We sell replacement parts for passenger cars, and garages change the front wiper drive as a whole when it fails. We need a complete front wiper module: the motor, the linkage and the frame that carries them, working both wipers from under the cowl.

1. Volume: 30,000 a year. It is a mid-priced part. Cost matters, but returns hurt us more than a little extra in making.
2. Fit to the body. Look from the side away from the wiper arms, x to the right, y up, z towards you, in mm. The origin is the wide end of the left arm seat; the right seat is at (701, -46, 0). M6 body bolts are at (-79, -10, 56) and (751, -38, 57), leaning 20° from z towards -y. A fixed 11.5 mm body pin is at (397, -130, 21), leaning 45° the same way.
3. Wiper arms: each sits on a serrated 1:3 cone, 14 mm at its wide end and 7.5 mm long, with an M10 x 1.25 thread beyond it.
4. Both blades sweep the same way, each through 70 to 95°, and stop at one end of the sweep when switched off.
5. Speeds: 40 to 55 wipes a minute slow, 60 to 75 fast, on 12 V.
6. Snow and ice: at least 20 Nm at the motor's output when stalled. Nothing may yield, wherever a blade is blocked.
7. Height along z, from the arm-end tips to the far side: 150 mm at most. Mass: 4 kg at most.
8. It works in rain, salt and grit without maintenance, and must not hold standing water as installed.
9. Gear noise must stay out of the body, and the arm shafts must have no free end play.
10. It takes the car's single five-pin plug. Radio interference to CISPR 25.

## Design

**What a blocked blade does to the linkage**

The motor turns steadily and the blades must rock, so a crank pushes and pulls a lever on each arm shaft. I buy a 12 V worm-gear motor with two speeds, 48 and 68 rpm, a park switch and a 25 Nm stall torque. One turn is one wipe.

With a 47 mm crank, the force in a rod is 25 Nm / (0.047 m x sin a), where a is the angle between crank and rod. That gives 530 N at mid-stroke, 1.4 kN at 22.5° and 2.3 kN at 13.3°. Closer to a reversal a rigid linkage has no upper limit, and only the give of arm and frame caps it. I size the parts for 530 N and check them at 2.3 kN.

**Both rods on the crank**

The motor sits between the pivots, which are 703 mm apart. One layout drives the near lever and runs a second rod from lever to lever. That rod would be about 700 mm long, and in 12 x 0.8 mm steel tube it buckles at π²EI/L² = 1.9 kN, below the 2.3 kN check. With both rods on the crank, the longer one measures 409 mm between balls and the same tube holds 5.5 kN.

The sweeps follow from the lever lengths: 2 x asin(47/74) = 79° on the left and 2 x asin(47/69) = 86° on the right. Both levers point to the same side of the frame, so the blades move together.

**A frame that resists twist and stays light**

The long rod's force meets the right arm shaft 72 mm from the axis of the tube's straight middle, and the arms and the rod's slope add more bending and twist. A 22 x 1.5 mm S355 tube has a section modulus of 464 mm³. At 530 N that offset alone gives 38 Nm, or 82 MPa in plain tube. It weighs 0.5 kg.

A flat bar as strong in its weak direction would be 44 x 8 mm and weigh 1.9 kg, which takes the module past 4 kg. An open channel of the tube's area and wall has less than a hundredth of its torsional stiffness.

The tube has two bends, 8° and 16.5°, both at 100 mm radius so that one bending tool serves. Three 6 mm drains go through both walls, each in one stroke: the lower mouth drains and the upper one vents, whichever way up the tube lies. One is by the right bend. Alone it would leave about 16 cm³ in a tube tilted 20° with its ends down, so the other two are 14 mm short of the spigots, where water runs out before it reaches their hollows. The price is at the left one: at 530 N the tube carries about 57 MPa there, a hole's edge sees three times that, and so it first yields at about 1.1 kN.

**Keeping the motor inside 150 mm**

The motor stands on a pressed 2.5 mm S355 plate, stiffened by beads and welded to the tube. If the plate lay over the far side of the tube, the module would be 154 mm high. I put it on the arm side, with a cradle pressed in for the tube, and the height is 133 mm with the thread caps on. The crank and rods then use height that the arm shafts need anyway. The plate's edge folds down 45° into an ear for the body pin.

**Pivots that carry an overhung lever**

Each housing is an A380 die casting: a barrel, a spigot for the tube and an arm out to the body mount. Casting gives all three in one piece, and only the barrel's ends and bore and the mount's hole are cut afterwards. The tube is pressed into pockets cast in the spigot, since steel can't be arc-welded to aluminium.

The left ball is 24.5 mm beyond the centre of the nearer bush, and the bushes are 48 mm apart. At 530 N the nearer one carries 530 x 72.5/48 = 800 N, or 5.6 MPa on a 12 x 12 mm bronze bush. The right lever carries its ball on the frame side, almost level with that bush, so its load stays near 530 N.

The stack of parts along a shaft may vary by about 0.35 mm either way. Plain washers would leave up to 0.7 mm of rattle, so a bought wave washer presses the shaft with about 30 N. An O-ring seals the arm end, and a polypropylene shield turns with the lever and sheds water past the barrel.

**Joints that accept a sloping rod**

The long rod climbs 33.5 mm in 408 mm, or 4.7°, so plain pins would bind. I use 14 mm steel balls in greased acetal sockets, with chloroprene boots. A socket's mouth has two lips in line with the rod, 0.25 mm a side smaller than the ball, and free flanks. The ring bends open as it snaps on and needn't stretch.

One stud on the crank carries a ball for each rod. The price is overhang: the outer ball is 36.5 mm from the middle of the crank's hub plate. The crank is therefore 34 x 6 mm S355, and it first yields at 355 x 204/36.5 = 2.0 kN. It is stepped by 8.5 mm. Without the step its arm would hit the motor's bolt heads and the short rod would hit the end of the motor shaft.

**Making 30,000 a year**

- Levers, crank, plate and washers are stamped. The crank's cone is milled, which is an extra operation.
- Shafts and studs are cold-headed in 23MnB4, then finished by turning or grinding. The shafts are preheated and welded to their levers, which is sound but dear. Knurling and staking would be the cheaper route to try.
- Rods are sawn tube, ring-crimped onto the sockets' tongues.
- Sockets, shields and caps are injection-moulded; rubber mounts and boots are pressed in moulds.
- Motor, bushes, O-rings, wave washers, bolts and nut are bought.

**Order of assembly**

1. Weld the plate to the tube and paint the frame.
2. Press in the bushes. Weld the levers to their shafts, plate them and rivet in the studs.
3. Build each pivot in its housing and rivet the end washer.
4. Push the housings into the tube in a jig, which sets depth and angle, and crimp.
5. Bolt on the motor, run it to park, then tighten the crank. Its plain cone lets the motor's teeth bite at any angle.
6. Crimp the sockets into the rods. Fit the boots on the crank stud and the left lever's stud, grease the balls and snap on the short rod. Fit the other two boots, one of them on the short rod's open socket, and snap on the long rod.
7. Fit shields, caps, mounts and sleeves.

**Check against the brief**

1. Volume and cost: the processes suit 30,000 a year; not costed, so a cost sum is due before release. Returns hang on an endurance test, still to be run.
2. Body fit: met. The mounts and pivots lie within 0.5 mm of the given points on each axis.
3. Arm seats: met, a serrated 1:3 cone, 14 mm at its wide end and 7.5 mm long, with M10 x 1.25 beyond.
4. Sweep: met, 79° and 86°. The park switch stops the crank at one reversal.
5. Speeds: met on the motor's rating, 48 and 68 a minute.
6. Stall torque: met, 25 Nm. No yielding anywhere: missed. The linkage holds at mid-stroke, with little to spare at its worst notches, but with a blade blocked close to a reversal the crank first yields at 2.0 kN. By estimate, the sockets' eyes begin to yield locally from about 0.8 kN. The levers' pilot holes, the spigots' corners, the drain by the left spigot, and the plate at one motor leg and at the weld's ends begin to do so from about 0.6 to 1.2 kN. The motor's 12 mm output shaft leaves its case 41.5 mm from the outer ball, so 2.0 kN bends it with 83 Nm, or 490 MPa, about all that hardened and tempered C45 stands. Small permanent sets there break the brief, so linkage, housings, frame and output shaft must be strengthened before release to stay elastic at the highest rod force that the give of arm and frame allows. Stiffer parts raise that force, so it has to be worked out and measured on the strengthened module, and the mass limit leaves about 0.7 kg for the cure. The model doesn't have this strengthening yet.
7. Height: met, 133 mm. Mass: met. The design figure is 3.14 kg and a sum over the pieces comes to about 3.3 kg, with 1.3 kg assumed for the motor.
8. Rain, salt and grit: to be tested. The tube drains when level, and tilted 20° with its ends down it keeps less than 1 cm³. The brief's y points up, so a tilt in the car should put the ends down. Tilted 20° the other way, the tube's middle may keep about 13 cm³, so the buyer must tell us the tilt in the car, and if it puts the middle lowest, the drains must move there.
9. Noise: to be tested; all three body mounts are rubber. Free end play: none at nominal sizes, but not shown at their limits. The shortest stack leaves the wave washer pressed by only 0.05 mm, or about 4 N, before its own height tolerance. The stack must be worked out with all tolerances, and a taller washer or closer lengths chosen to suit. A hard pull on an arm can still move its shaft until the wave washer is flat, nominally 0.35 mm.
10. Plug: the motor has one five-pin connector; its fit to the car's plug is to be tested. CISPR 25: to be tested; the suppression lies inside the bought motor.

Clearances are tight. The long rod passes its own lever's shield at about 2 mm. The shield is keyed to the lever and can't be adjusted, so this gap must be checked over a full turn with the parts at their limits of size.

design.py (build123d, millimetres) builds the pieces and their assembly, and ends with product, the parts list, where each made piece names the folder of its shop programs. Its other words: bodies: what moves as one, the first standing still; joins: how the copies of a body hold; joints: a tree, each at 0 in the pose drawn; holds_by: the pair that keeps a setting, or hand, or load; flexible: thin and springy; loops: pins that close a linkage; order: each copy with the way it comes from, and how far; show: about six seconds of the product at work; stands: false if it is held, hung or bolted down; mounted: what a wall, door or bench holds; part_of: the larger machine; yearly: how many are made in a year; spec: the ratings, loads, sizes and flows of such a product; turn: leaves its place by turning. Part 1 of 2:

FILE: design.py
"""Front wiper module: frame, two pivots, crank and rods, and a bought gear motor."""
from math import atan2, cos, degrees, hypot, pi, radians, sin, sqrt, tan
from types import SimpleNamespace

from build123d import *


# The two sides. knee, bend: of the tube; reach: knee to pivot; neck: pivot to tube end; park: lever off the front.
# eye, arm_top, arm_depth, window, pads: the housing's mounting arm, about the pivot at the tube's height.
LEFT = SimpleNamespace(hand=-1, knee=-180, bend=8, reach=162, neck=22, lever=74, park=45,
                       eye=(-79, -9.5), arm_top=7, arm_depth=21, window=(30, 52, 8.5), pads=((20, -1), (20, 1)))
RIGHT = SimpleNamespace(hand=1, knee=128, bend=16.5, reach=243, neck=19, lever=69, park=42,
                        eye=(50, 8), arm_top=2, arm_depth=13, window=(22, 24.5, 7.5), pads=((15, -1),))

# Frame tube
TUBE_Z, TUBE_D, TUBE_WALL, TUBE_BEND_R = 71, 22, 1.5, 100
TUBE_BORE = TUBE_D - 2 * TUBE_WALL
DENT_AT, DIMPLE_OFF, DENT_SPLAY = 48, 17, 30  # the crimp, from the pivot
DENT_L, DENT_DEPTH, DENT_R, DENT_WALL = 12, 2, 3.5, 1.1
CLOSE_IN = 0.2  # the crimping die also closes the tube's ends down on the spigots
FAR_DEPTH = 1  # of the dimples on the far side, which centre the spigot
DRAIN_AT, DRAIN_D, DRAIN_LEAN = 26, 6, 25  # through both walls, so that the tube drains either way up
END_DRAIN_AT = 86  # from each pivot, just short of the spigot

# Motor plate, about the tube's axis; v is the length along the sheet, which equals y as far as the fold's knee
PLATE_T, PLATE_TOP, PLATE_LEFT, PLATE_RIGHT = 2.5, -8, -101, 75
KNEE_Y, FOLD_R, FOLD_ANGLE = -129, 10, 45
PLATE_OUTLINE = [(PLATE_RIGHT, 6, 3), (PLATE_LEFT, 6, 3), (PLATE_LEFT, -87, 1.5), (-111, -87, 4), (-111, -97, 4), (PLATE_LEFT, -97, 1.5),
                 (PLATE_LEFT, -134, 22), (-12, -134, 45), (37, -162, 25), (PLATE_RIGHT, -162, 12),
                 (PLATE_RIGHT, -53, 1.5), (84, -53, 4), (84, -43, 4), (PLATE_RIGHT, -43, 1.5)]  # x, y, corner radius
BEADS = [(5, 2.5, [(-92, -17, 12), (-92, KNEE_Y, 16), (-8, KNEE_Y, 45), (34, -164, 12)]), (3.5, 1.5, [(-80.5, -20, 12), (-80.5, -78, 12)]),
         (7, 2, [(40, -30, 14), (40, KNEE_Y, 15), (40, -143, 14)]), (3.5, 1.5, [(68, -20, 12), (68, KNEE_Y, 12), (68, -146, 12)])]  # radius, depth, course
EAR_AT, EAR_HOLE = (56.5, -162), 17
JIG_HOLE, JIG_HOLE_D, HUB_HOLE = (57, -90), 10, 28

# Gear motor, about its output shaft on the plate's face
MOTOR_AT, LEG_D = (-45, -89), 11
BOLT_HOLE, BOLT_L, BOLT_WASHER_T = 6.6, 16, 0.5  # M6 on spring washers
LEGS = [(-28, -21), (28, -21), (0, 35)]
WORM_Y, WORM_Z, CAN_D, CAN_X, CAN_L = 32, 38, 60, 38, 80
CASE_R, CASE_Z, RIM_Z, COVER_Z = 32, 26, 42, 67
CAN_SCREW_OFF = 24.5
CAN_SCREWS = [(WORM_Y + s * CAN_SCREW_OFF, WORM_Z - s * CAN_SCREW_OFF) for s in (-1, 1)]
PLUG_X, PLUG_Y, PLUG_Z = -29, 12, 60

# Pivot, heights about the tube's axis
BARREL_LOW, BARREL_TOP, BARREL_R, NOSE_R = -30, 33, 11, 9.5
DRAFT, CORE_DRAFT = 1.3, 2.5
FACE_STOCK, BORE_LEAD = 0.4, 0.4  # the barrel is faced to length for the wave washer, and has a lead-in for the O-ring
JOURNAL_D, PLAY = 12, 0.1  # half of the play is left after plating and pressing the bushes in
BUSH_D, BUSH_L, BUSH_TIGHT = 15, 12, 0.04  # a catalogue bush, pressed into an H7 bore
SEAL_ROOM, SEAL_BORE, SEAL_CORD = 2.5, 11.8, 1.8  # ISO 3601 O-ring, squeezed 14 %
WAVE_BORE, WAVE_D, WAVE_T, WAVES = 12.5, 19, 0.25, 3
WAVE_FREE, WAVE_GAP = 1, 0.6  # the wave washer's height, free and fitted: it takes up 0.35 either way, and springs back from flat
THRUST_BORE, THRUST_D, THRUST_T = 12.2, 19, 1
END_WASHER_D, END_WASHER_T = 26, 1.5
SHAFT_RIVET = SimpleNamespace(d=8, hole=8.2, head_d=13, head_h=1.6)  # all three are riveted orbitally
LEVER_RIVET = SimpleNamespace(d=9, hole=9.2, head_d=13, head_h=1.6)
CRANK_RIVET = SimpleNamespace(d=10, hole=10.2, head_d=14.5, head_h=2.4)
ARM_TILT, ARM_WALL, PAD_D = 20, 2.5, 4.5
EYE_R, EYE_DEPTH = 17, 8
EYE_WEB, EYE_HOLE, SPIGOT_END, SPIGOT_D = 2.5, 17, 72, TUBE_BORE - 2 * CLOSE_IN
LEVER_T, LEVER_W, LEVER_CORNER, LEVER_TIP = 4, 26, 8, 15
PILOT_AT, PILOT_D = 26, 6
TROUGH_W, TROUGH_ANGLE = 20, 15
LEVER_LOW = BARREL_LOW - THRUST_T - LEVER_T
END_WASHER_Z = BARREL_TOP + THRUST_T + WAVE_GAP

# Pivot shaft and what sits on its arm end, heights about the lever's underside
HUB_D, HUB_L, LEVER_BORE, WELD_LEG = 12.8, 2, 13, 2  # the lever's seat, and room for the weld round the collar
COLLAR_D, COLLAR_T, SHANK_D = 17, 2.5, 14
CATCH_D, CATCH_LOW, CATCH_TOP, CATCH_PLAY = 13.2, -13.5, -11, 0.3  # groove that the shield snaps into
TAPER, TEETH, TOOTH_DEPTH = 1 / 3, 30, 0.4  # the serrated 1:3 cone of wiper shafts (DIN 72783), on the pivots and the motor
CONE_TOP, CONE_LOW = -17, -24.5  # the arm's seat; its serration is rolled on the whole cone and drawn plain
CONE_D = SHANK_D - TAPER * (CONE_TOP - CONE_LOW)
SHAFT_TIP, ARM_THREAD, ARM_PITCH = -35, 10, 1.25  # M10 x 1.25 for the arm's nut
SHIELD_T, SHIELD_FLOOR, SHIELD_R, SHIELD_H, SHIELD_L = 1.6, 15.5, 22, 6, 41
SHIELD_HUB, SHIELD_NECK, DRIP_R, NECK_TOP, NECK_LOW = 11.1, 8.9, 11, -4.5, -12.5
SHIELD_END = CONE_TOP + 2  # leaves the arm room to be drawn down its cone
SLIT_W, SLIT_L, DRIP_LIP = 2, 5, 3
BARB_W = 4  # the shield's two barbs
CAP_D, CAP_RIM_D, CAP_T, CAP_GRIP = 18, 21, 1, 0.2

# Crank, heights about the plate's face
CRANK_R, CRANK_T, CRANK_HUB, CRANK_TIP, CRANK_TOP = 47, 6, 17, 12.5, -6
CRANK_STEP, STEP_AT, STEP_ANGLE, STEP_R = 8.5, 12, 38, 8
MOTOR_SHAFT_D, MOTOR_THREAD, CRANK_DRAW = 12, 8, 0.8  # draw: how far the motor's cone ends short of the crank's lower face
CRANK_SEAT_D = 11.7  # the crank's plain cone, which the motor's teeth bite into at any angle
CRANK_BORE = CRANK_SEAT_D - TAPER * CRANK_T

# Ball joints and rods
BALL_D, BALL_H, BALL_PITCH, BALL_FLAT = 14, 11, 14, 5.5
NECK_R, STUD_COLLAR_D, STUD_COLLAR_T = 5, 17.2, 2.5
LEVER_PIN = SimpleNamespace(balls=1, neck=10, root=1.5, grip=LEVER_T, rivet=LEVER_RIVET)
CRANK_PIN = SimpleNamespace(balls=2, neck=12, root=2, grip=CRANK_T, rivet=CRANK_RIVET)
SEAT_D = BALL_D  # the greased seat hugs its ball without play
LIP_D, MOUTH_W, LIP_Z = BALL_D - 0.5, BALL_D + 0.7, 2.4  # an oval mouth: lips in line with the rod, free flanks, so that it bends open
SOCKET_R, SOCKET_FACE, SOCKET_BACK, SOCKET_NECK = 11.5, 2.5, 3, 15
RING_R, RING_END, RING_BORE = STUD_COLLAR_D / 2, 5.5, 15  # the socket's ring, on which the boot's lip slides
BOOT_R, BOOT_T = 10.8, 1
BOOT_GRIP, BOOT_TOUCH, BOOT_LIP, BOOT_TOP = 0.45, 0.15, -4.2, -3.4  # how far foot and lip are stretched; heights about the ball
ROD_D, ROD_WALL, ROD_END_D, SHOULDER_D = 12, 0.8, 11.6, 12
TONGUE_D, TONGUE_L, TONGUE_CORE = ROD_END_D - 2 * ROD_WALL, 24, 3.5
CRIMPS, CRIMP_PITCH, CRIMP_W, CRIMP_DEPTH, CRIMP_R = 4, 5, 2.6, 0.8, 1.2

# Rubber mounts
MOUNT_D, MOUNT_FLANGE, SLEEVE_D, SLEEVE_BORE = 21, 5, 10.5, 7  # the bore clears an M6 body bolt
SLEEVE_FLANGE_D, SLEEVE_FLANGE_T, SLEEVE_TIGHT, MOUNT_SQUEEZE = 19, 2, 0.6, 1.5
EAR_MOUNT_D, EAR_MOUNT_FLANGE, EAR_PIN_D = 22, 3, 11.5

ON, UNDER = (Align.CENTER, Align.CENTER, Align.MIN), (Align.CENTER, Align.CENTER, Align.MAX)


def slope(angle):
    return tan(radians(angle))


def pivot(side):
    """The pivot's axis at the tube's height, with x along the tube toward the motor."""
    lean = radians(side.bend)
    at = (side.knee + side.hand * side.reach * cos(lean), -side.reach * sin(lean))
    return Plane(at, x_dir=(-side.hand * cos(lean), sin(lean), 0), z_dir=(0, 0, 1))


def rounded(corners):
    """A face from corners (x, y, radius)."""
    with BuildSketch() as sketch:
        Polygon(*[c[:2] for c in corners], align=None)
        for x, y, r in corners:
            if r:
                fillet(sketch.vertices().sort_by_distance((x, y, 0))[0], r)
    return sketch.face()


def turned(*corners):
    """A solid of revolution about z, from corners (r, z) or (r, z, radius)."""
    with BuildPart() as body:
        with BuildSketch(Plane.XZ):
            add(rounded([(*c, 0)[:3] for c in corners]))
        revolve(axis=Axis.Z)
    return body.solid()


def serration(d):
    """The corners of a serrated cone's section, d over its teeth."""
    corners = [(d / 2 - TOOTH_DEPTH * (k % 2), pi * k / TEETH) for k in range(2 * TEETH)]
    return [(r * cos(a), r * sin(a)) for r, a in corners]


def rivet_head(rivet):
    r, high = rivet.head_d / 2, rivet.head_h
    return turned((0, 0), (r, 0), (r, high / 2, 0.6), (r / 3, high, 6), (0, high))


# ---- Frame

def tube_path():
    ends = [pivot(s).from_local_coords((s.neck, 0)) for s in (LEFT, RIGHT)]
    return [ends[0], Vector(LEFT.knee, 0), Vector(RIGHT.knee, 0), ends[1]]


def drains():
    """The drain holes' places on the tube's axis, z pointing out of their dimpled mouths."""
    places = [(RIGHT, RIGHT.reach - DRAIN_AT), (RIGHT, END_DRAIN_AT), (LEFT, END_DRAIN_AT)]
    return [pivot(s).location * Pos(x, 0) * Rot(-s.hand * DRAIN_LEAN, 0, 0) for s, x in places]


def dents(r):
    """The crimp's punches about a pivot: two pairs of opposed dimples and two long dents."""
    out = TUBE_D / 2 + DENT_R - DENT_DEPTH
    with BuildPart() as long_dent:
        Cylinder(r, DENT_L + 2 * r, rotation=(0, 90, 0))
        fillet(long_dent.edges().filter_by(GeomType.CIRCLE), r - 0.01)
    return [*(Pos(DENT_AT + s * DIMPLE_OFF, 0, z) * Solid.make_sphere(r) for s in (-1, 1) for z in (out, FAR_DEPTH - DENT_DEPTH - out)),
            *(Rot(turn, 0, 0) * Pos(DENT_AT, 0, out) * long_dent.part for turn in (-DENT_SPLAY, DENT_SPLAY))]


def tube_core(d, crimped):
    """All that lies within the tube's face of diameter d."""
    points, under_skin = tube_path(), min((TUBE_D - d) / 2, DENT_WALL)
    punches = [pivot(s).location * p for s in (LEFT, RIGHT) for p in dents(DENT_R + under_skin)]
    closing = turned((d / 2 - CLOSE_IN, 0), (d, 0), (d, SPIGOT_END + 8), (d / 2 + CLOSE_IN, SPIGOT_END + 8), (d / 2 - CLOSE_IN, SPIGOT_END))
    punches += [at * Pos(0, 0, TUBE_D / 2 + 7) * Solid.make_sphere(8 + under_skin) for at in drains()]
    with BuildPart() as core:
        with BuildLine():
            FilletPolyline(*points, radius=TUBE_BEND_R)
        with BuildSketch(Plane(points[0], x_dir=pivot(LEFT).y_dir, z_dir=pivot(LEFT).x_dir)):
            Circle(d / 2)
        sweep()
        if crimped:
            add([pivot(s).location * Rot(0, 90, 0) * closing for s in (LEFT, RIGHT)], mode=Mode.SUBTRACT)
            add(punches, mode=Mode.SUBTRACT)
    return core.part


def make_frame_tube(crimped=True):
    with BuildPart() as tube:
        add(tube_core(TUBE_D, crimped))
        add(tube_core(TUBE_BORE, crimped), mode=Mode.SUBTRACT)
        with Locations(*drains()):
            Cylinder(DRAIN_D / 2, 2 * TUBE_D, mode=Mode.SUBTRACT)
    return tube.part


def on_plate(x, v, lift=0):
    """A place over the plate's top face, z square to it."""
    if v >= KNEE_Y:
        return Pos(x, v - lift * slope(FOLD_ANGLE / 2) * (v == KNEE_Y), PLATE_TOP + lift)
    return Pos(x, KNEE_Y, PLATE_TOP) * Rot(FOLD_ANGLE, 0, 0) * Pos(0, v - KNEE_Y, lift)


def bead(r, depth, path, below):
    """The tool that sinks a bead, which runs out at both ends."""
    ends = [Vector(a[:2]) + (Vector(a[:2]) - Vector(b[:2])).normalized() * 6 for a, b in (path[:2], path[:-3:-1])]
    out = [on_plate(end.X, end.Y, r + 1).position for end in ends]
    with BuildLine() as course:
        FilletPolyline(out[0], *(on_plate(x, v, r - depth).position for x, v, _ in path), out[1], radius=[p[2] for p in path])
    spine = course.wire()
    return Solid.sweep(Face(Wire.make_circle(r + below, Plane(spine @ 0, z_dir=spine % 0))), spine)


def plate_form(below):
    """All that lies under the plate's top face (below = 0) or under its lower face (below = PLATE_T)."""
    top, foot = PLATE_TOP - below, (on_plate(0, -190) * Pos(0, 0, -below)).position
    knee = KNEE_Y + below * slope(FOLD_ANGLE / 2)
    beads = [bead(*b, below) for b in BEADS]
    collar = turned((0, top - 1), (23 - below / 4, top - 1), (21 - below / 4, top), (16 - below / 4, top + 2.5), (0, top + 2.5))
    section = rounded([(25, top, 0), (knee, top, FOLD_R - below), (foot.Y, foot.Z, 0), (foot.Y, -70, 0), (25, -70, 0)])
    with BuildPart() as form:
        with BuildSketch(Plane.YZ):
            add(section)
            Circle(TUBE_D / 2 + below, mode=Mode.SUBTRACT)  # cradle for the tube
        extrude(amount=130, both=True)
        with Locations(MOTOR_AT):
            add(collar)
        add(beads, mode=Mode.SUBTRACT)
    return form.part


PLATE_HOLES = [(JIG_HOLE, JIG_HOLE_D), (MOTOR_AT, HUB_HOLE), *(((MOTOR_AT[0] + x, MOTOR_AT[1] + y), BOLT_HOLE) for x, y in LEGS)]


def make_motor_plate():
    with BuildPart() as plate:
        with BuildSketch():
            add(rounded(PLATE_OUTLINE))
            for at, d in PLATE_HOLES:
                with Locations(at):
                    Circle(d / 2, mode=Mode.SUBTRACT)
        extrude(amount=-60)
        add(plate_form(0), mode=Mode.INTERSECT)
        add(plate_form(PLATE_T), mode=Mode.SUBTRACT)
        with Locations(on_plate(*EAR_AT)):
            Cylinder(EAR_HOLE / 2, 4 * PLATE_T, mode=Mode.SUBTRACT)
    return plate.part


# ---- Pivot housings

def arm_face(side):
    """The tilted top face of the mounting arm."""
    return Pos(0, 0, side.arm_top) * Rot(ARM_TILT, 0, 0)


def on_arm(side, x, y):
    return Vector(x, y, side.arm_top + y * slope(ARM_TILT))


def eye(side):
    return Pos(on_arm(side, *side.eye)) * Rot(ARM_TILT, 0, 0)


def under_arm(side, lift=0):
    """All that lies under the arm, which deepens from the eye to the barrel."""
    line = [(150, EYE_DEPTH), (abs(side.eye[0]) - EYE_R + 10, EYE_DEPTH), (5, side.arm_depth), (-150, side.arm_depth), (-150, 150), (150, 150)]
    with BuildPart() as room:
        with BuildSketch(Plane.XZ):
            Polygon(*[(side.hand * x, lift - z) for x, z in line][::side.hand], align=None)
        extrude(amount=100, both=True)
    return arm_face(side) * room.part


def under_ramp(side):
    """All that lies under the parting where it climbs round the barrel to the spigot's axis."""
    with BuildPart() as room:
        with BuildSketch(Plane.XZ):
            Polygon(*[(side.hand * x, z) for x, z in ((-150, 0), (-150, -100), (56, -100), (-2, 0))][::side.hand], align=None)
        extrude(amount=100, both=True)
    return room.part


def drafted(x0, r0, x1, r1, angle):
    """A tall prism over two circles on the x axis, of these sizes at z = 0, that narrows upward by the angle."""
    c = (r0 - r1) / (x1 - x0)
    s = sqrt(1 - c * c)
    with BuildPart() as prism:
        with BuildSketch(Plane.XY.offset(-35)):
            with BuildLine():
                a = ThreePointArc((x0 + r0 * c, r0 * s), (x0 - r0, 0), (x0 + r0 * c, -r0 * s))
                b = ThreePointArc((x1 + r1 * c, -r1 * s), (x1 + r1, 0), (x1 + r1 * c, r1 * s))
                Line(a @ 1, b @ 0)
                Line(b @ 1, a @ 0)
            make_face()
        extrude(amount=60)
        draft(prism.faces().sort_by(Axis.Z)[1:-1], Plane.XY, angle)
    return prism.part


def post(r, angle, top, low=-35):
    """A cone of radius r at z = 0 that narrows upward by the angle."""
    return turned((0, low), (r - low * slope(angle), low), (r - top * slope(angle), top), (0, top))


def spigot(side):
    """The spigot's place in its housing, x along it."""
    return Rot(0, 0, 90 + side.hand * (90 - side.bend))


def spigot_core(side):
    """The die's pin that hollows the spigot."""
    return spigot(side) * Rot(0, 90, 0) * turned((0, BARREL_R - 1), (4.9, BARREL_R - 1, 1.5), (6.2, SPIGOT_END), (0, SPIGOT_END))


def gate_place(side):
    """The far end of the eye, where the casting is gated."""
    return Pos(*side.eye) * spigot(side) * Pos(0.4 - EYE_R, 0)


def housing_casting(side):
    """Barrel, spigot, and a windowed arm with ejector pads that ends in the mount's eye."""
    span, along, middle = hypot(*side.eye), Rot(0, 0, degrees(atan2(*side.eye[::-1]))), Pos(on_arm(side, *side.eye))
    above = Solid.make_box(300, 300, 100, Plane((-150, -150, 0)))
    pocket = along * drafted(0, BARREL_R - 0.3 - ARM_WALL, span, EYE_R - ARM_WALL, -CORE_DRAFT)
    pocket -= [middle * post(EYE_R - 0.3, CORE_DRAFT, 30, -45), post(BARREL_R + 0.5, CORE_DRAFT, 30, -45)]
    pocket = pocket.fillet(1, [e for e in pocket.edges() if e.bounding_box().size.Z > 50]) - under_arm(side, ARM_WALL)
    pocket = pocket.fillet(0.6, pocket.faces().sort_by(Axis.Z)[0].edges())
    window = along * drafted(side.window[0], side.window[2], side.window[1], side.window[2], -CORE_DRAFT) & under_arm(side, ARM_WALL + 1)
    recess = middle * post(EYE_R - 3, CORE_DRAFT, 10) - arm_face(side) * Pos(0, 0, -EYE_WEB) * above
    recess = recess.fillet(0.8, recess.faces().sort_by(Axis.Z)[-1].edges())
    gate_land = gate_place(side) * Rot(0, 270 + DRAFT / 2, 0) * above
    pads = []
    for x, s in (*side.pads, (span - 12.5, -1), (span - 12.5, 1)):
        at = (along * Pos(x, s * (BARREL_R + (EYE_R - BARREL_R) * x / span - 3.7))).position
        pads.append(Pos(on_arm(side, at.X, at.Y)) * post(PAD_D / 2, CORE_DRAFT / 2 + 1, 1.2))
    with BuildPart() as housing:
        add(along * drafted(0, BARREL_R - 0.3, span, EYE_R, DRAFT))
        add([arm_face(side) * above, pocket, window, gate_land], mode=Mode.SUBTRACT)
        add([post(BARREL_R, DRAFT, BARREL_TOP + FACE_STOCK), *pads])
        add([under_arm(side), under_ramp(side), recess], mode=Mode.SUBTRACT)
        add(post(NOSE_R - BARREL_LOW * slope(DRAFT), -DRAFT, 1, BARREL_LOW - FACE_STOCK))
        with Locations(spigot(side)):
            Cylinder(SPIGOT_D / 2, SPIGOT_END - 2, rotation=(0, 90, 0), align=ON)
            with Locations((SPIGOT_END - 2, 0, 0)):
                Cone(SPIGOT_D / 2, SPIGOT_D / 2 - 0.8, 2, rotation=(0, 90, 0), align=ON)  # lead-in
            with Locations((6, 0, 0)):
                Cone(9, 3.5, BARREL_TOP - 1, align=ON)  # gusset
        add([spigot_core(side), *(spigot(side) * p for p in dents(DENT_R + DENT_WALL))], mode=Mode.SUBTRACT)
    return housing.part


def make_housing(side):
    with BuildPart() as housing:
        add(housing_casting(side))
        split(bisect_by=Plane.XY.offset(BARREL_TOP), keep=Keep.BOTTOM)
        split(bisect_by=Plane.XY.offset(BARREL_LOW))
        Cylinder(BUSH_D / 2, 100, mode=Mode.SUBTRACT)
        chamfer(housing.faces().sort_by(Axis.Z)[0].inner_wires()[0].edges(), BORE_LEAD)
        with Locations(eye(side)):
            Cylinder(EYE_HOLE / 2, 2 * EYE_WEB + 2, mode=Mode.SUBTRACT)
    return housing.part


def make_left_housing():
    return make_housing(LEFT)


def make_right_housing():
    return make_housing(RIGHT)


# ---- Pivots

def ring(bore, d, t):
    with BuildPart() as part:
        with BuildSketch():
            Circle(d / 2)
            Circle(bore / 2, mode=Mode.SUBTRACT)
        extrude(amount=t)
    return part.part


def make_bush():
    with BuildPart() as bush:
        add(ring(JOURNAL_D, BUSH_D + BUSH_TIGHT, BUSH_L))
        chamfer(bush.edges().filter_by(GeomType.CIRCLE), 0.3)
    return bush.part


def make_thrust_washer():
    return ring(THRUST_BORE, THRUST_D, THRUST_T)


def make_end_washer():
    return ring(SHAFT_RIVET.hole, END_WASHER_D, END_WASHER_T)

def make_o_ring():
    with BuildPart() as seal:
        Torus((SEAL_BORE + SEAL_CORD) / 2, SEAL_CORD / 2)
    return seal.part


def make_wave_washer():
    """As fitted; its crests are drawn a little into the washer that they press on."""
    turns, rise = [2 * pi * k / (8 * WAVES) for k in range(8 * WAVES)], (WAVE_GAP + 0.2 - WAVE_T) / 2
    rims = [Spline([(d / 2 * cos(a), d / 2 * sin(a), rise * (1 + cos(WAVES * a))) for a in turns], periodic=True).edge() for d in (WAVE_BORE, WAVE_D)]
    return Solid.extrude(Face.make_surface_from_curves(*rims), (0, 0, WAVE_T))


def rivet_tail(rivet):
    """The length of shank that a rivet head is formed from."""
    return rivet_head(rivet).volume / (pi * rivet.d ** 2 / 4)

def shaft_contour(journal_d, rolled, tail):
    """Corners (r, z) of the pivot shaft, from its threaded tip to its rivet end."""
    shoulder, blank, run_out = END_WASHER_Z - LEVER_LOW, ARM_THREAD / 2 - 0.325 * ARM_PITCH, CONE_LOW - ARM_PITCH
    top, seat, rivet = shoulder + END_WASHER_T + tail, HUB_D / 2, SHAFT_RIVET.d / 2
    thread = [(ARM_THREAD / 2, SHAFT_TIP + 1), (ARM_THREAD / 2, run_out), (blank, run_out)] if rolled else []
    groove = [(SHANK_D / 2, CATCH_LOW), (CATCH_D / 2, CATCH_LOW), (CATCH_D / 2, CATCH_TOP), (SHANK_D / 2, CATCH_TOP)] if rolled else []
    return [(0, SHAFT_TIP), (blank - 0.5, SHAFT_TIP), (blank, SHAFT_TIP + 0.5), *thread, (blank, CONE_LOW), (CONE_D / 2, CONE_LOW),
            (SHANK_D / 2, CONE_TOP), *groove, (SHANK_D / 2, -COLLAR_T), (COLLAR_D / 2 - 0.3, -COLLAR_T), (COLLAR_D / 2, 0.3 - COLLAR_T), (COLLAR_D / 2, 0),
            (seat, 0), (seat, HUB_L - 0.5), (journal_d / 2, HUB_L),
            (journal_d / 2, shoulder - 1), (journal_d / 2 - 0.3, shoulder), (rivet, shoulder), (rivet, top), (0, top)]


def make_pivot_shaft(riveted=True):
    contour = shaft_contour(JOURNAL_D - PLAY, True, 0 if riveted else rivet_tail(SHAFT_RIVET))
    with BuildPart() as shaft:
        add(turned(*contour))
        if riveted:
            add(Pos(0, 0, contour[-1][1]) * rivet_head(SHAFT_RIVET))
    return shaft.part


def lever_outline(side):
    half = [(-LEVER_CORNER, LEVER_W / 2, 2), (-LEVER_TIP, 0, 18), (-LEVER_CORNER, -LEVER_W / 2, 2)]
    return [*half, *((side.lever - x, -y, r) for x, y, r in half)]


def lever_holes(side):
    return [(0, LEVER_BORE), (PILOT_AT, PILOT_D), (side.lever, LEVER_RIVET.hole)]


def trough(z):
    """All that lies over a face of the right lever, whose edges are pressed up to stiffen it."""
    knee, wing = TROUGH_W / 2 + (LEVER_T - z) * slope(TROUGH_ANGLE / 2), 12
    half = [(knee, z, 2 * LEVER_T - z), (knee + wing, z + wing * slope(TROUGH_ANGLE), 0), (knee + wing, 25, 0)]
    return Solid.extrude(Plane.YZ.offset(-30) * rounded([*half, *((-y, h, r) for y, h, r in half[::-1])]), (130, 0, 0))


def make_lever(side):
    with BuildPart() as lever:
        with BuildSketch():
            add(rounded(lever_outline(side)))
            for x, d in lever_holes(side):
                with Locations((x, 0)):
                    Circle(d / 2, mode=Mode.SUBTRACT)
        extrude(amount=LEVER_T if side is LEFT else 2 * LEVER_T)
        if side is RIGHT:
            add(trough(0) - trough(LEVER_T), mode=Mode.INTERSECT)
    return lever.part


def make_left_lever():
    return make_lever(LEFT)


def make_right_lever():
    return make_lever(RIGHT)


def tray(section, length):
    """A section (y, z, radius) run round the back of the pivot and out along the lever."""
    face = Plane.YZ * rounded(section)
    with BuildPart() as part:
        revolve(face, Axis.Z, 180)
        extrude(face, length, dir=(1, 0, 0))
        extrude(face.mirror(Plane.XZ), length, dir=(1, 0, 0))
    return part.part


def shield_bore():
    """It clears the shank but for a barb at the end of each slit, so that the drip ring bends oval over the shank and needn't stretch."""
    free, lip, low = SHANK_D / 2 + 0.2, CATCH_D / 2 + 0.05, CATCH_LOW + CATCH_PLAY
    with BuildPart() as barbs:
        add(turned((SHIELD_NECK, low), (lip, low), (lip, CATCH_TOP - 1.2), (free + 0.1, CATCH_TOP), (SHIELD_NECK, CATCH_TOP)))
        Box(BARB_W, 2 * DRIP_R, -SHIELD_END, align=UNDER, mode=Mode.INTERSECT)
    return turned((0, 1), (0, SHIELD_END - 1), (free + 0.1, SHIELD_END - 1), (free, low), (free + 0.15, -COLLAR_T - 0.8),
                  (COLLAR_D / 2 + 0.3, -COLLAR_T - 0.3), (COLLAR_D / 2 + WELD_LEG + 2.1, 1)) - barbs.part


def make_water_shield():
    """A flared tray on the lever, with a slit hub that snaps on the shaft and ends in a drip ring."""
    t, wide = SHIELD_T, SHIELD_R + 0.8
    dish = tray([(0, 0, 0), (0, -t, 0), (SHIELD_FLOOR + 0.7, -t, 3), (SHIELD_R + 0.6, SHIELD_H - 1.1, 0.4), (SHIELD_R - 0.6, SHIELD_H, 0.4), (SHIELD_FLOOR, 0, 1.4)], SHIELD_L)
    plan = Solid.extrude(Pos(0, 0, -20) * rounded([(-30, -wide, 0), (SHIELD_L - 0.5, -wide, 7), (SHIELD_L - 0.5, wide, 7), (-30, wide, 0)]), (0, 0, 40))
    hub = turned((0, -1), (0, SHIELD_END), (DRIP_R - 0.1, SHIELD_END, 0.8), (DRIP_R, NECK_LOW), (SHIELD_NECK, NECK_LOW + 0.5, 0.5),
                 (SHIELD_NECK, NECK_TOP - 1, 0.5), (SHIELD_HUB - 0.1, NECK_TOP), (SHIELD_HUB, -1 - t), (SHIELD_HUB + t, -1))
    with BuildPart() as shield:
        add(dish)
        add(plan, mode=Mode.INTERSECT)
        add(hub)
        with Locations(*[(SHIELD_L - 2.5, s * (LEVER_W / 2 + 1.35), 0) for s in (-1, 1)]):
            Box(6, 2.4, 5.8)  # cheeks, which key it to the lever
        with BuildSketch(Plane.XY.offset(-t / 2)):  # drip lip under the tray's open end
            with Locations((SHIELD_L - 0.5 - t / 2, 0)):
                Rectangle(t, 2 * SHIELD_FLOOR)
        extrude(amount=-t / 2 - DRIP_LIP, taper=2)
        for way in (1, -1):
            with BuildSketch(Plane.XZ.offset(way * SHIELD_HUB)):
                with Locations((0, (NECK_TOP + NECK_LOW) / 2)):
                    RectangleRounded(SLIT_W + 0.3, SLIT_L + 0.3, 0.8)
            extrude(amount=-way * 5, taper=2, mode=Mode.SUBTRACT)
        add(shield_bore(), mode=Mode.SUBTRACT)
    return shield.part


def make_thread_cap():
    high, r, rim = SHIELD_END - SHAFT_TIP + CAP_T - 0.5, CAP_D / 2, CAP_RIM_D / 2
    with BuildPart() as cap:
        add(turned((0, 0), (r - 0.4, 0, 2), (r, high - CAP_T, 0.5), (rim, high - CAP_T), (rim, high), (r - 1.2, high), (r - 1.6, CAP_T, 1), (0, CAP_T)))
        with BuildSketch(Plane.XY.offset(CAP_T / 2)):  # crush ribs that grip the thread
            with PolarLocations(ARM_THREAD / 2 - CAP_GRIP, 8):
                Polygon((0, 0.15), (0, -0.15), (1, -0.6), (3.1, -0.6), (3.1, 0.6), (1, 0.6), align=None)
        extrude(amount=5, taper=0.7)
    return cap.part


# ---- Crank and linkage

def crank_run():
    """Length of the sloping flat between the crank's two bends, and how far along the crank the step reaches."""
    mid, angle = STEP_R + CRANK_T / 2, radians(STEP_ANGLE)
    flat = (CRANK_STEP - 2 * mid * (1 - cos(angle))) / sin(angle)
    return flat, flat * cos(angle) + 2 * mid * sin(angle)


def crank_outline(stud):
    """Corners of one edge: wide over hub and step, where the rods' overhang bends it most."""
    return [(-CRANK_HUB, CRANK_HUB, CRANK_HUB - 0.5), (stud - CRANK_TIP, CRANK_HUB, 20), (stud + CRANK_TIP, CRANK_TIP - 3, CRANK_TIP - 1)]


def make_crank():
    t, edge = CRANK_T, crank_outline(CRANK_R)
    outer, inner = (STEP_R + t) * slope(STEP_ANGLE / 2), STEP_R * slope(STEP_ANGLE / 2)
    x0, x1 = STEP_AT, STEP_AT + crank_run()[1]
    with BuildPart() as crank:
        with BuildSketch(Plane.XZ):
            add(rounded([(-20, 0, 0), (-20, -t, 0), (x0 + inner, -t, STEP_R), (x1 - outer, -CRANK_STEP - t, STEP_R + t), (70, -CRANK_STEP - t, 0),
                         (70, -CRANK_STEP, 0), (x1 - inner, -CRANK_STEP, STEP_R), (x0 + outer, 0, STEP_R + t)]))
        extrude(amount=2 * CRANK_HUB, both=True)
        with BuildSketch():
            add(rounded([*((x, -y, r) for x, y, r in edge), *edge[::-1]]))
            with Locations((CRANK_R, 0)):
                Circle(CRANK_RIVET.hole / 2, mode=Mode.SUBTRACT)
        extrude(amount=-20, mode=Mode.INTERSECT)
        Cone(CRANK_BORE / 2, CRANK_SEAT_D / 2, t, align=UNDER, mode=Mode.SUBTRACT)
    return crank.part


def stud_contour(pin):
    """Points (r, z) from the collar's rim to the tip, each with the radius of the arc that leads to it (negative: hollow)."""
    r, neck, share = BALL_D / 2, pin.neck / 2, BALL_D / (BALL_D + 2 * NECK_R)

    def touch(drop):
        """Where a neck's arc, centred so far from a ball along the axis, runs into it."""
        return share * sqrt((r + NECK_R) ** 2 - drop ** 2), share * drop

    drop = sqrt((r + NECK_R) ** 2 - (neck + NECK_R) ** 2)
    (first_r, first_z), (next_r, next_z), last = touch(drop), touch(BALL_PITCH / 2), BALL_H + (pin.balls - 1) * BALL_PITCH
    points = [(STUD_COLLAR_D / 2, STUD_COLLAR_T, 0), (neck + pin.root, STUD_COLLAR_T, 0), (neck, STUD_COLLAR_T + pin.root, -pin.root),
              (neck, BALL_H - drop, 0), (first_r, BALL_H - first_z, -NECK_R)]
    if pin.balls == 2:
        points += [(next_r, BALL_H + next_z, r), (next_r, last - next_z, -NECK_R)]
    return [*points, (sqrt(r * r - BALL_FLAT ** 2), last + BALL_FLAT, r)]


def make_stud(pin, riveted=True):
    points, shank, tail = stud_contour(pin), pin.rivet.d / 2, -pin.grip - (0 if riveted else rivet_tail(pin.rivet))
    with BuildPart() as stud:
        with BuildSketch(Plane.XZ):
            with BuildLine():
                Polyline(points[-1][:2], (0, points[-1][1]), (0, tail), (shank, tail), (shank, 0), (STUD_COLLAR_D / 2, 0), points[0][:2])
                for a, b in zip(points, points[1:]):
                    RadiusArc(a[:2], b[:2], -b[2]) if b[2] else Line(a[:2], b[:2])
            make_face()
        revolve(axis=Axis.Z)
        if riveted:
            add(Pos(0, 0, tail) * Rot(180, 0, 0) * rivet_head(pin.rivet))
    return stud.part


def make_ball_stud():
    return make_stud(LEVER_PIN)


def make_crank_stud():
    return make_stud(CRANK_PIN)


def crimp_line(r):
    """Corners (r, z, radius) of the round-bottomed ring crimps, from a rod's end inward."""
    groove = ((0, -CRIMP_W / 2, 0), (CRIMP_DEPTH, 0, CRIMP_R), (0, CRIMP_W / 2, 0))
    return [(r - depth, k * CRIMP_PITCH + z, radius) for k in range(1, CRIMPS + 1) for depth, z, radius in groove]


def tongue_core():
    """The mould's pin that keeps a socket's tongue free of voids."""
    return Rot(0, 90, 0) * turned((0, SOCKET_R + 0.5), (TONGUE_CORE / 2 - 0.3, SOCKET_R + 0.5, 1), (TONGUE_CORE / 2, SOCKET_NECK + TONGUE_L), (0, SOCKET_NECK + TONGUE_L))


def make_socket(closed):
    """About its ball's centre, mouth down, tongue along x."""
    r, face, end = SOCKET_R, -SOCKET_FACE, SOCKET_NECK + TONGUE_L
    back = [(r, 2.2, 2), (9.5, 3.4, 2), (6.3, 7.2, 2), (4.9, 7.4, 0.5), (4.2, 9.6, 1.5), (0, 9.8)] if closed else [(r, SOCKET_BACK, 0.5), (RING_R + 0.5, SOCKET_BACK), (RING_R + 0.5, RING_END), (0, RING_END)]
    stem = turned((0, 6), (2.5, 6), (SHOULDER_D / 2, SOCKET_NECK - 2), (SHOULDER_D / 2, SOCKET_NECK), (TONGUE_D / 2, SOCKET_NECK, 0.3),
                  *((x, SOCKET_NECK + z, radius) for x, z, radius in crimp_line(TONGUE_D / 2)), (TONGUE_D / 2, end - 1), (TONGUE_D / 2 - 0.6, end), (0, end))

    def boot_room(floor):
        return turned((RING_R + 0.05, floor, 0.4), (RING_R - 0.05, RING_END, 0.4), (0, RING_END), (0, 8), (r + 0.4, 8), (r - 0.4, floor, 0.8))

    wide = (RING_BORE / 2, RING_BORE / 2 + 0.1)
    mouth = [(-RING_END, *wide), (-LIP_Z, LIP_D / 2, MOUTH_W / 2 + 0.05), (LIP_Z, LIP_D / 2 - 0.02, MOUTH_W / 2 - 0.05), *([] if closed else [(RING_END, *wide)])]
    with BuildPart() as socket:
        add(turned((0, -RING_END), (RING_R + 0.5, -RING_END), (RING_R + 0.5, face), (r, face, 0.5), *back))
        add(Rot(0, 90, 0) * stem)
        with BuildSketch():
            Polygon((4, -10.5), (SOCKET_NECK - 0.5, -5), (SOCKET_NECK - 0.5, 5), (4, 10.5), align=None)
        extrude(amount=1.8, both=True)
        add([Rot(180, 0, 0) * boot_room(SOCKET_FACE), tongue_core()], mode=Mode.SUBTRACT)
        if not closed:
            add(boot_room(SOCKET_BACK), mode=Mode.SUBTRACT)  # a collar for the next boot
        for z, x, y in mouth:
            with BuildSketch(Plane.XY.offset(z)):
                Ellipse(x, y)
        loft(ruled=True, mode=Mode.SUBTRACT)
        Sphere(SEAT_D / 2, rotation=(0, 0, 90), mode=Mode.SUBTRACT)
    return socket.part


def make_closed_socket():
    return make_socket(True)


def make_open_socket():
    return make_socket(False)


def make_boot():
    """Its thick foot grips a collar and stays there; a fold lets its thin lip follow the socket's ring, which turns in it and is led in by a chamfer."""
    low, foot, lip, fold = -BALL_H, RING_R - BOOT_GRIP, RING_R - BOOT_TOUCH, BOOT_LIP - 2
    with BuildPart() as boot:
        add(turned((foot, low, 0.4), (BOOT_R, low, 0.8), (BOOT_R, fold + 0.4, 1.5), (lip + BOOT_T, BOOT_LIP), (lip + BOOT_T, BOOT_TOP), (lip + 0.5, BOOT_TOP),
                   (lip, BOOT_LIP + 0.15), (lip, BOOT_LIP - 0.3), (BOOT_R - BOOT_T, fold, 0.6), (BOOT_R - BOOT_T, low + STUD_COLLAR_T, 0.5), (foot, low + STUD_COLLAR_T, 0.4)))
    return boot.part


FRAME = Pos(0, 0, TUBE_Z)
MOTOR = FRAME * Pos(*MOTOR_AT, PLATE_TOP)
CRANK = MOTOR * Pos(0, 0, CRANK_TOP) * Rot(0, 0, 180)
CRANK_STUD = CRANK * Pos(CRANK_R, 0, -CRANK_STEP - CRANK_T) * Rot(180, 0, 0)


def axis(side):
    return FRAME * Pos(pivot(side).origin)


def lever_place(side):
    return axis(side) * Pos(0, 0, LEVER_LOW) * Rot(0, 0, 270 - side.park)


def stud_place(side):
    return lever_place(side) * (Pos(side.lever, 0, 0) * Rot(180, 0, 0) if side is LEFT else Pos(side.lever, 0, LEVER_T))


def balls(side):
    """The centres of a rod's two balls: on the crank and on the lever."""
    return (CRANK_STUD * Pos(0, 0, BALL_H + BALL_PITCH * (side is RIGHT))).position, (stud_place(side) * Pos(0, 0, BALL_H)).position


def socket_place(side, end):
    """End 0 is on the crank, 1 on the lever. Only the right lever's socket has its mouth down."""
    here, there = balls(side)[end], balls(side)[1 - end]
    way = (there - here).normalized()
    up = Vector(0, 0, 1 if side is RIGHT and end else -1)
    return Plane(here, x_dir=way, z_dir=up - way * up.dot(way)).location


def rod_length(side):
    a, b = balls(side)
    return (b - a).length - 2 * SOCKET_NECK


def make_rod(side):
    length = rod_length(side)

    def skin(under):
        end_r, r = ROD_END_D / 2 - under, ROD_D / 2 - under
        half = [(end_r, 0, 0.3), *crimp_line(end_r), (end_r, TONGUE_L + 1, 0), (r, TONGUE_L + 4, 0)]
        return [*half, *((x, length - z, radius) for x, z, radius in half[::-1])]

    with BuildPart() as rod:
        add(turned(*skin(0), *skin(ROD_WALL)[::-1]))
    return rod.part


def make_short_rod():
    return make_rod(LEFT)


def make_long_rod():
    return make_rod(RIGHT)


# ---- Mounts

def grommet(d, flange, waist, web, bore):
    """Its groove lies from z = 0 down to the web's thickness."""
    with BuildPart() as mount:
        add(turned((bore / 2, flange, 0.5), (bore / 2, -web - flange, 0.5), (waist / 2, -web - flange, 1), (waist / 2 + 1.7, -web - 2, 1), (waist / 2 + 1.7, -web, 0.5), (waist / 2, -web),
                   (waist / 2, 0), (d / 2, 0, 0.5), (d / 2, flange, 1)))
    return mount.part


def make_end_mount():
    return grommet(MOUNT_D, MOUNT_FLANGE, EYE_HOLE, EYE_WEB, SLEEVE_D - SLEEVE_TIGHT)


def make_ear_mount():
    return grommet(EAR_MOUNT_D, EAR_MOUNT_FLANGE, EAR_HOLE, PLATE_T, EAR_PIN_D)


SLEEVE_L = EYE_WEB + 2 * MOUNT_FLANGE - MOUNT_SQUEEZE


def make_mount_sleeve():
    with BuildPart() as sleeve:
        add(turned((SLEEVE_BORE / 2, SLEEVE_L), (SLEEVE_BORE / 2, -SLEEVE_FLANGE_T), (SLEEVE_FLANGE_D / 2, -SLEEVE_FLANGE_T, 0.5),
                   (SLEEVE_FLANGE_D / 2, 0, 0.5), (SLEEVE_D / 2, 0, 0.4), (SLEEVE_D / 2, SLEEVE_L, 0.5)))
    return sleeve.part


# ---- Bought: the gear motor's outside, and standard parts

WORM = Pos(0, WORM_Y, WORM_Z) * Rot(0, 90, 0)
CLIPS = [Rot(0, 0, a) for a in (0, 180, 270)]
THREAD_TOP, THREAD_END = CRANK_TOP - CRANK_T + CRANK_DRAW, CRANK_TOP - CRANK_T - 9


def motor_flange(x, t):
    with BuildPart() as flange:
        with BuildSketch(Plane.YZ.offset(x)):
            with Locations((WORM_Y, WORM_Z)):
                Circle(CAN_D / 2 + 1.5)
                SlotCenterToCenter(2 * sqrt(2) * CAN_SCREW_OFF, 11, rotation=-45)
        extrude(amount=t)
    return flange.part


def make_gear_case():
    with BuildPart() as case:
        add(turned((0, -4), (11, -4, 1), (13, CASE_Z), (CASE_R, CASE_Z, 2), (CASE_R, RIM_Z), (0, RIM_Z)))
        add(WORM * turned((0, -39), (5, -39, 2), (5, -30), (9, -30, 2), (9, 18), (20, 24), (29, CAN_X - 6), (0, CAN_X - 6)))
        add(motor_flange(CAN_X - 6, 5.5))
        for x, y in LEGS:
            with BuildSketch(Plane((0, 0, 0), x_dir=(x, y, 0), z_dir=(y, -x, 0))):
                Polygon((8, 4), (33, 13), (33, CASE_Z + 1), (8, CASE_Z + 1), align=None)
            extrude(amount=1.5, both=True)
            with BuildSketch(Plane((0, 0, 0), x_dir=(x, y, 0), z_dir=(y, -x, 0))):
                Polygon((30, 19), (38, 19), (38, 23), (35, 29), (33.5, RIM_Z), (30, RIM_Z), align=None)
            extrude(amount=4.5, both=True)
        with Locations(*LEGS):
            Cylinder(LEG_D / 2, 22, align=ON)
            Cylinder(3, BOLT_L, align=ON, mode=Mode.SUBTRACT)
        with Locations(*[clip * Pos(CASE_R + 0.5, 0, 35) for clip in CLIPS]):
            Box(4, 5, 6)
        Cylinder(MOTOR_SHAFT_D / 2 + 0.03, 40, mode=Mode.SUBTRACT)
    return case.part

def make_gear_cover():
    with BuildPart() as cover:
        add(turned((0, RIM_Z), (CASE_R + 2, RIM_Z), (CASE_R + 2, RIM_Z + 3, 1), (CASE_R - 0.5, RIM_Z + 3), (CASE_R - 0.5, RIM_Z + 5, 1), (0, RIM_Z + 5)))
        with BuildSketch(Plane.XY.offset(RIM_Z + 4)):
            with BuildLine():
                Polyline((25, -14.5), (25, 14), (18, 25), (18, 38), (-7, 38), (-7, -17), (-18, -17), (-18, -22.5))
                RadiusArc((-18, -22.5), (25, -14.5), -29)
            make_face()
        extrude(amount=COVER_Z - RIM_Z - 4)
        fillet(cover.edges().group_by(Axis.Z)[-1], 1.2)
        with BuildSketch(Plane.YZ.offset(PLUG_X)):
            with Locations((PLUG_Y, PLUG_Z)):
                RectangleRounded(44, 15, 3)
        extrude(amount=23)
        with BuildSketch(Plane.YZ.offset(PLUG_X)):
            with Locations((PLUG_Y, PLUG_Z)):
                RectangleRounded(40, 11, 1.5)
        extrude(amount=16, mode=Mode.SUBTRACT)
        with Locations((PLUG_X + 22, PLUG_Y, COVER_Z)):
            Box(0.8, 46, 2, mode=Mode.SUBTRACT)  # seam between the connector and the cover
        with BuildSketch(Plane.XZ.offset(-WORM_Y)):  # gusset over the worm's housing
            Polygon((17, COVER_Z - 16), (26, COVER_Z - 16), (26, COVER_Z - 8), (17, COVER_Z - 2), align=None)
        extrude(amount=1, both=True)
        with Locations(*[(PLUG_X + 9, y, PLUG_Z + 8) for y in (-3, 1)]):
            Box(18, 1.5, 2)  # keys for the harness plug
        with Locations((PLUG_X + 4, PLUG_Y, PLUG_Z + 8)):
            Box(3, 3, 2)  # its catch
        with Locations(*[clip * Pos(CASE_R + 1.8, 0, 35) for clip in CLIPS]):
            Box(3, 12, 21)
            Box(4, 5.4, 13, mode=Mode.SUBTRACT)
        with Locations(*[clip * Pos(CASE_R + 2.3, 0, 30.8) for clip in CLIPS]):
            Box(2, 6, 1.6)  # the bar that hooks under the case's lug
        add(make_gear_case(), mode=Mode.SUBTRACT)
    return cover.part

def make_motor_can():
    end = CAN_X + CAN_L
    with BuildPart() as can:
        add(WORM * turned((0, CAN_X + 1), (CAN_D / 2, CAN_X + 1), (CAN_D / 2, end, 6), (15, end, 1.5), (15, end + 11, 4), (7.5, end + 11, 1), (6.5, end + 16, 3), (0, end + 16)))
        add(motor_flange(CAN_X - 0.5, 2.5))
    return can.part


def make_can_screw():
    with BuildPart() as screw:
        add(turned((0, 0), (4, 0), (4, 3.2, 1.5), (0, 3.2)))
        with Locations((0, 0, 3.2)), PolarLocations(0, 2, angular_range=180):
            Box(4, 1, 3, mode=Mode.SUBTRACT)
    return screw.part


def make_terminal():
    with BuildPart() as blade:
        Box(10, 2.8, 0.8, align=(Align.MAX, Align.CENTER, Align.CENTER))
    return blade.part


def make_output_shaft():
    r, thread = MOTOR_SHAFT_D / 2, MOTOR_THREAD / 2
    top = CRANK_TOP + (MOTOR_SHAFT_D - CRANK_SEAT_D) / TAPER
    with BuildPart() as shaft:
        add(turned((0, THREAD_END), (thread - 0.7, THREAD_END), (thread, THREAD_END + 0.7), (thread, top), (r, top), (r, 20), (0, 20)))
        for z in (top, THREAD_TOP):
            with BuildSketch(Plane.XY.offset(z)):
                Polygon(*serration(MOTOR_SHAFT_D - TAPER * (top - z)), align=None)
        loft(ruled=True)
    return shaft.part


def hexagon(flats, high):
    with BuildPart() as head:
        with BuildSketch():
            RegularPolygon(flats / 2, 6, major_radius=False)
        extrude(amount=high)
        add(turned((0, 0), (flats / 2, 0), (flats * 0.6, 0.7), (flats * 0.6, high - 0.7), (flats / 2, high), (0, high)), mode=Mode.INTERSECT)
    return head.part


def make_motor_bolt():
    with BuildPart() as bolt:
        add(hexagon(10, 4))
        Cylinder(3, BOLT_L, align=UNDER)
    return bolt.part


def make_crank_nut():
    with BuildPart() as nut:
        add(hexagon(13, 6.8))
        Cylinder(MOTOR_THREAD / 2, 20, mode=Mode.SUBTRACT)
    return nut.part


if __name__ == "__main__":
    sides, flip = (LEFT, RIGHT), Rot(180, 0, 0)
    bush, shaft, stud, socket, boot = make_bush(), make_pivot_shaft(), make_ball_stud(), make_closed_socket(), make_boot()
    thrust_washer, end_washer, wave_washer, o_ring = make_thrust_washer(), make_end_washer(), make_wave_washer(), make_o_ring()
    shield, cap, end_mount, sleeve = make_water_shield(), make_thread_cap(), make_end_mount(), make_mount_sleeve()
    bolt, bolt_washer, can_screw, terminal = make_motor_bolt(), ring(6.4, 12, BOLT_WASHER_T), make_can_screw(), make_terminal()
    assembly = Compound(children=[
        FRAME * make_frame_tube(),  # Frame tube-1
        FRAME * make_motor_plate(),  # Motor plate-1
        axis(LEFT) * make_left_housing(),  # Left housing-1
        axis(RIGHT) * make_right_housing(),  # Right housing-1
        *[axis(s) * Pos(0, 0, z) * bush for s in sides for z in (BARREL_LOW + SEAL_ROOM, BARREL_TOP - 0.5 - BUSH_L)],  # Bush
        *[axis(s) * Pos(0, 0, BARREL_LOW + SEAL_ROOM / 2) * o_ring for s in sides],  # O-ring
        *[axis(s) * Pos(0, 0, z) * thrust_washer for z in (BARREL_LOW - THRUST_T, BARREL_TOP) for s in sides],  # Thrust washer
        *[axis(s) * Pos(0, 0, BARREL_TOP + THRUST_T) * wave_washer for s in sides],  # Wave washer
        *[axis(s) * Pos(0, 0, END_WASHER_Z) * end_washer for s in sides],  # End washer
        *[lever_place(s) * shaft for s in sides],  # Pivot shaft
        lever_place(LEFT) * make_left_lever(),  # Left lever-1
        lever_place(RIGHT) * make_right_lever(),  # Right lever-1
        *[stud_place(s) * stud for s in sides],  # Ball stud
        *[lever_place(s) * shield for s in sides],  # Water shield
        *[lever_place(s) * Pos(0, 0, SHAFT_TIP - CAP_T) * cap for s in sides],  # Thread cap
        MOTOR * make_gear_case(),  # Gear case-1
        MOTOR * make_gear_cover(),  # Gear cover-1
        MOTOR * make_motor_can(),  # Motor can-1
        *[MOTOR * Pos(CAN_X + 2, y, z) * Rot(0, 90, 0) * can_screw for y, z in CAN_SCREWS],  # Can screw
        *[MOTOR * Pos(PLUG_X + 16, PLUG_Y + 7 * k, PLUG_Z) * terminal for k in range(-2, 3)],  # Terminal
        MOTOR * Rot(0, 0, 180) * make_output_shaft(),  # Output shaft-1
        *[MOTOR * Pos(x, y, -PLATE_T) * flip * bolt_washer for x, y in LEGS],  # Bolt washer
        *[MOTOR * Pos(x, y, -PLATE_T - BOLT_WASHER_T) * flip * bolt for x, y in LEGS],  # Motor bolt
        CRANK * make_crank(),  # Crank-1
        CRANK * Pos(0, 0, -CRANK_T) * flip * ring(8.4, 16, 0.5),  # Spring washer-1
        CRANK * Pos(0, 0, -CRANK_T - 0.5) * flip * make_crank_nut(),  # Crank nut-1
        CRANK_STUD * make_crank_stud(),  # Crank stud-1
        socket_place(LEFT, 0) * Pos(SOCKET_NECK, 0, 0) * Rot(0, 90, 0) * make_short_rod(),  # Short rod-1
        socket_place(RIGHT, 0) * Pos(SOCKET_NECK, 0, 0) * Rot(0, 90, 0) * make_long_rod(),  # Long rod-1
        socket_place(LEFT, 0) * make_open_socket(),  # Open socket-1
        *[socket_place(s, end) * socket for s, end in ((LEFT, 1), (RIGHT, 0), (RIGHT, 1))],  # Closed socket
        *[Pos(balls(s)[end]) * Rot(0 if s is RIGHT and end else 180, 0, 0) * boot for s in sides for end in (0, 1)],  # Boot
        *[axis(s) * eye(s) * end_mount for s in sides],  # End mount
        *[axis(s) * eye(s) * Pos(0, 0, -EYE_WEB - MOUNT_FLANGE) * sleeve for s in sides],  # Mount sleeve
        FRAME * on_plate(*EAR_AT) * make_ear_mount(),  # Ear mount-1
    ])

GEAR_MOTOR = "wiper gear motor 12 V 50 W, two speeds 48 and 68 rpm, stall 25 Nm, serrated 1:3 cone and M8, with park switch, thermal breaker and 5-pin connector"
UP, DOWN = [0, 0, 1], [0, 0, -1]


def made(folder, material, finish, **more):
    return {"folder": folder, "material": material, "finish": finish, **more}


def rod_joint(side, name, lever):
    """The ball on the lever; its axis climbs as the rod does."""
    way = Plane(socket_place(side, 1)).x_dir
    return {"name": name, "type": "ball", "on": lever, "moves": name, "at": list(balls(side)[1]), "axis": [1, 0, way.Z / way.X]}


def pivot_steps(n, name):
    """A pivot is built up in its housing before this goes into the tube."""
    return {"group": f"pivot {n}", "steps": [
        {"put": [f"{name} housing-1"]},
        {"put": [f"Bush-{2 * n - 1}"], "from": DOWN, "travel": 20},
        {"put": [f"Bush-{2 * n}"], "from": UP, "travel": 20},
        {"put": [f"O-ring-{n}"], "from": DOWN, "travel": 10},
        {"group": f"shaft {n}", "steps": [
            {"put": [f"{name} lever-1"]},
            {"put": [f"Pivot shaft-{n}"], "from": DOWN, "travel": 85},
            {"put": [f"Ball stud-{n}"], "from": DOWN if n == 1 else UP, "travel": 15},
            {"put": [f"Thrust washer-{n}"], "from": UP, "travel": 80}]},
        {"put": [f"@shaft {n}"], "from": DOWN, "travel": 80},
        {"put": [f"Thrust washer-{n + 2}"], "from": UP, "travel": 15},
        {"put": [f"Wave washer-{n}"], "from": UP, "travel": 15},
        {"put": [f"End washer-{n}"], "from": UP, "travel": 15}]}


def rod_steps(side, rod, sockets):
    ends = [{"put": [sockets[end]], "from": list(-Plane(socket_place(side, end)).x_dir), "travel": TONGUE_L + 5} for end in (0, 1)]
    return {"group": rod, "steps": [{"put": [rod]}, *ends]}


MOTOR_PARTS = ["Gear case-1", "Gear cover-1", "Motor can-1", "Can screw-1", "Can screw-2", *(f"Terminal-{k}" for k in range(1, 6)), "Output shaft-1"]

product = {
    "name": "Front wiper motor and linkage assembly",
    "yearly": 30000,
    "part_of": "car",
    "stands": False,
    "mounted": ["Mount sleeve-1", "Mount sleeve-2", "Ear mount-1"],
    "pieces": {
        "Frame tube": made("frame_tube", "structural steel S355", "black paint", set=True),
        "Motor plate": made("motor_plate", "structural steel S355", "black paint"),
        "Left housing": made("left_housing", "aluminium A380", "#2e2d2e paint"),
        "Right housing": made("right_housing", "aluminium A380", "#2e2d2e paint"),
        "Thrust washer": made("thrust_washer", "stainless steel 304", "stainless steel"),
        "End washer": made("end_washer", "steel DC01", "zinc steel"),
        "Pivot shaft": made("pivot_shaft", "bolt steel 23MnB4", "zinc steel", set=True),
        "Left lever": made("left_lever", "structural steel S355", "zinc steel"),
        "Right lever": made("right_lever", "structural steel S355", "zinc steel"),
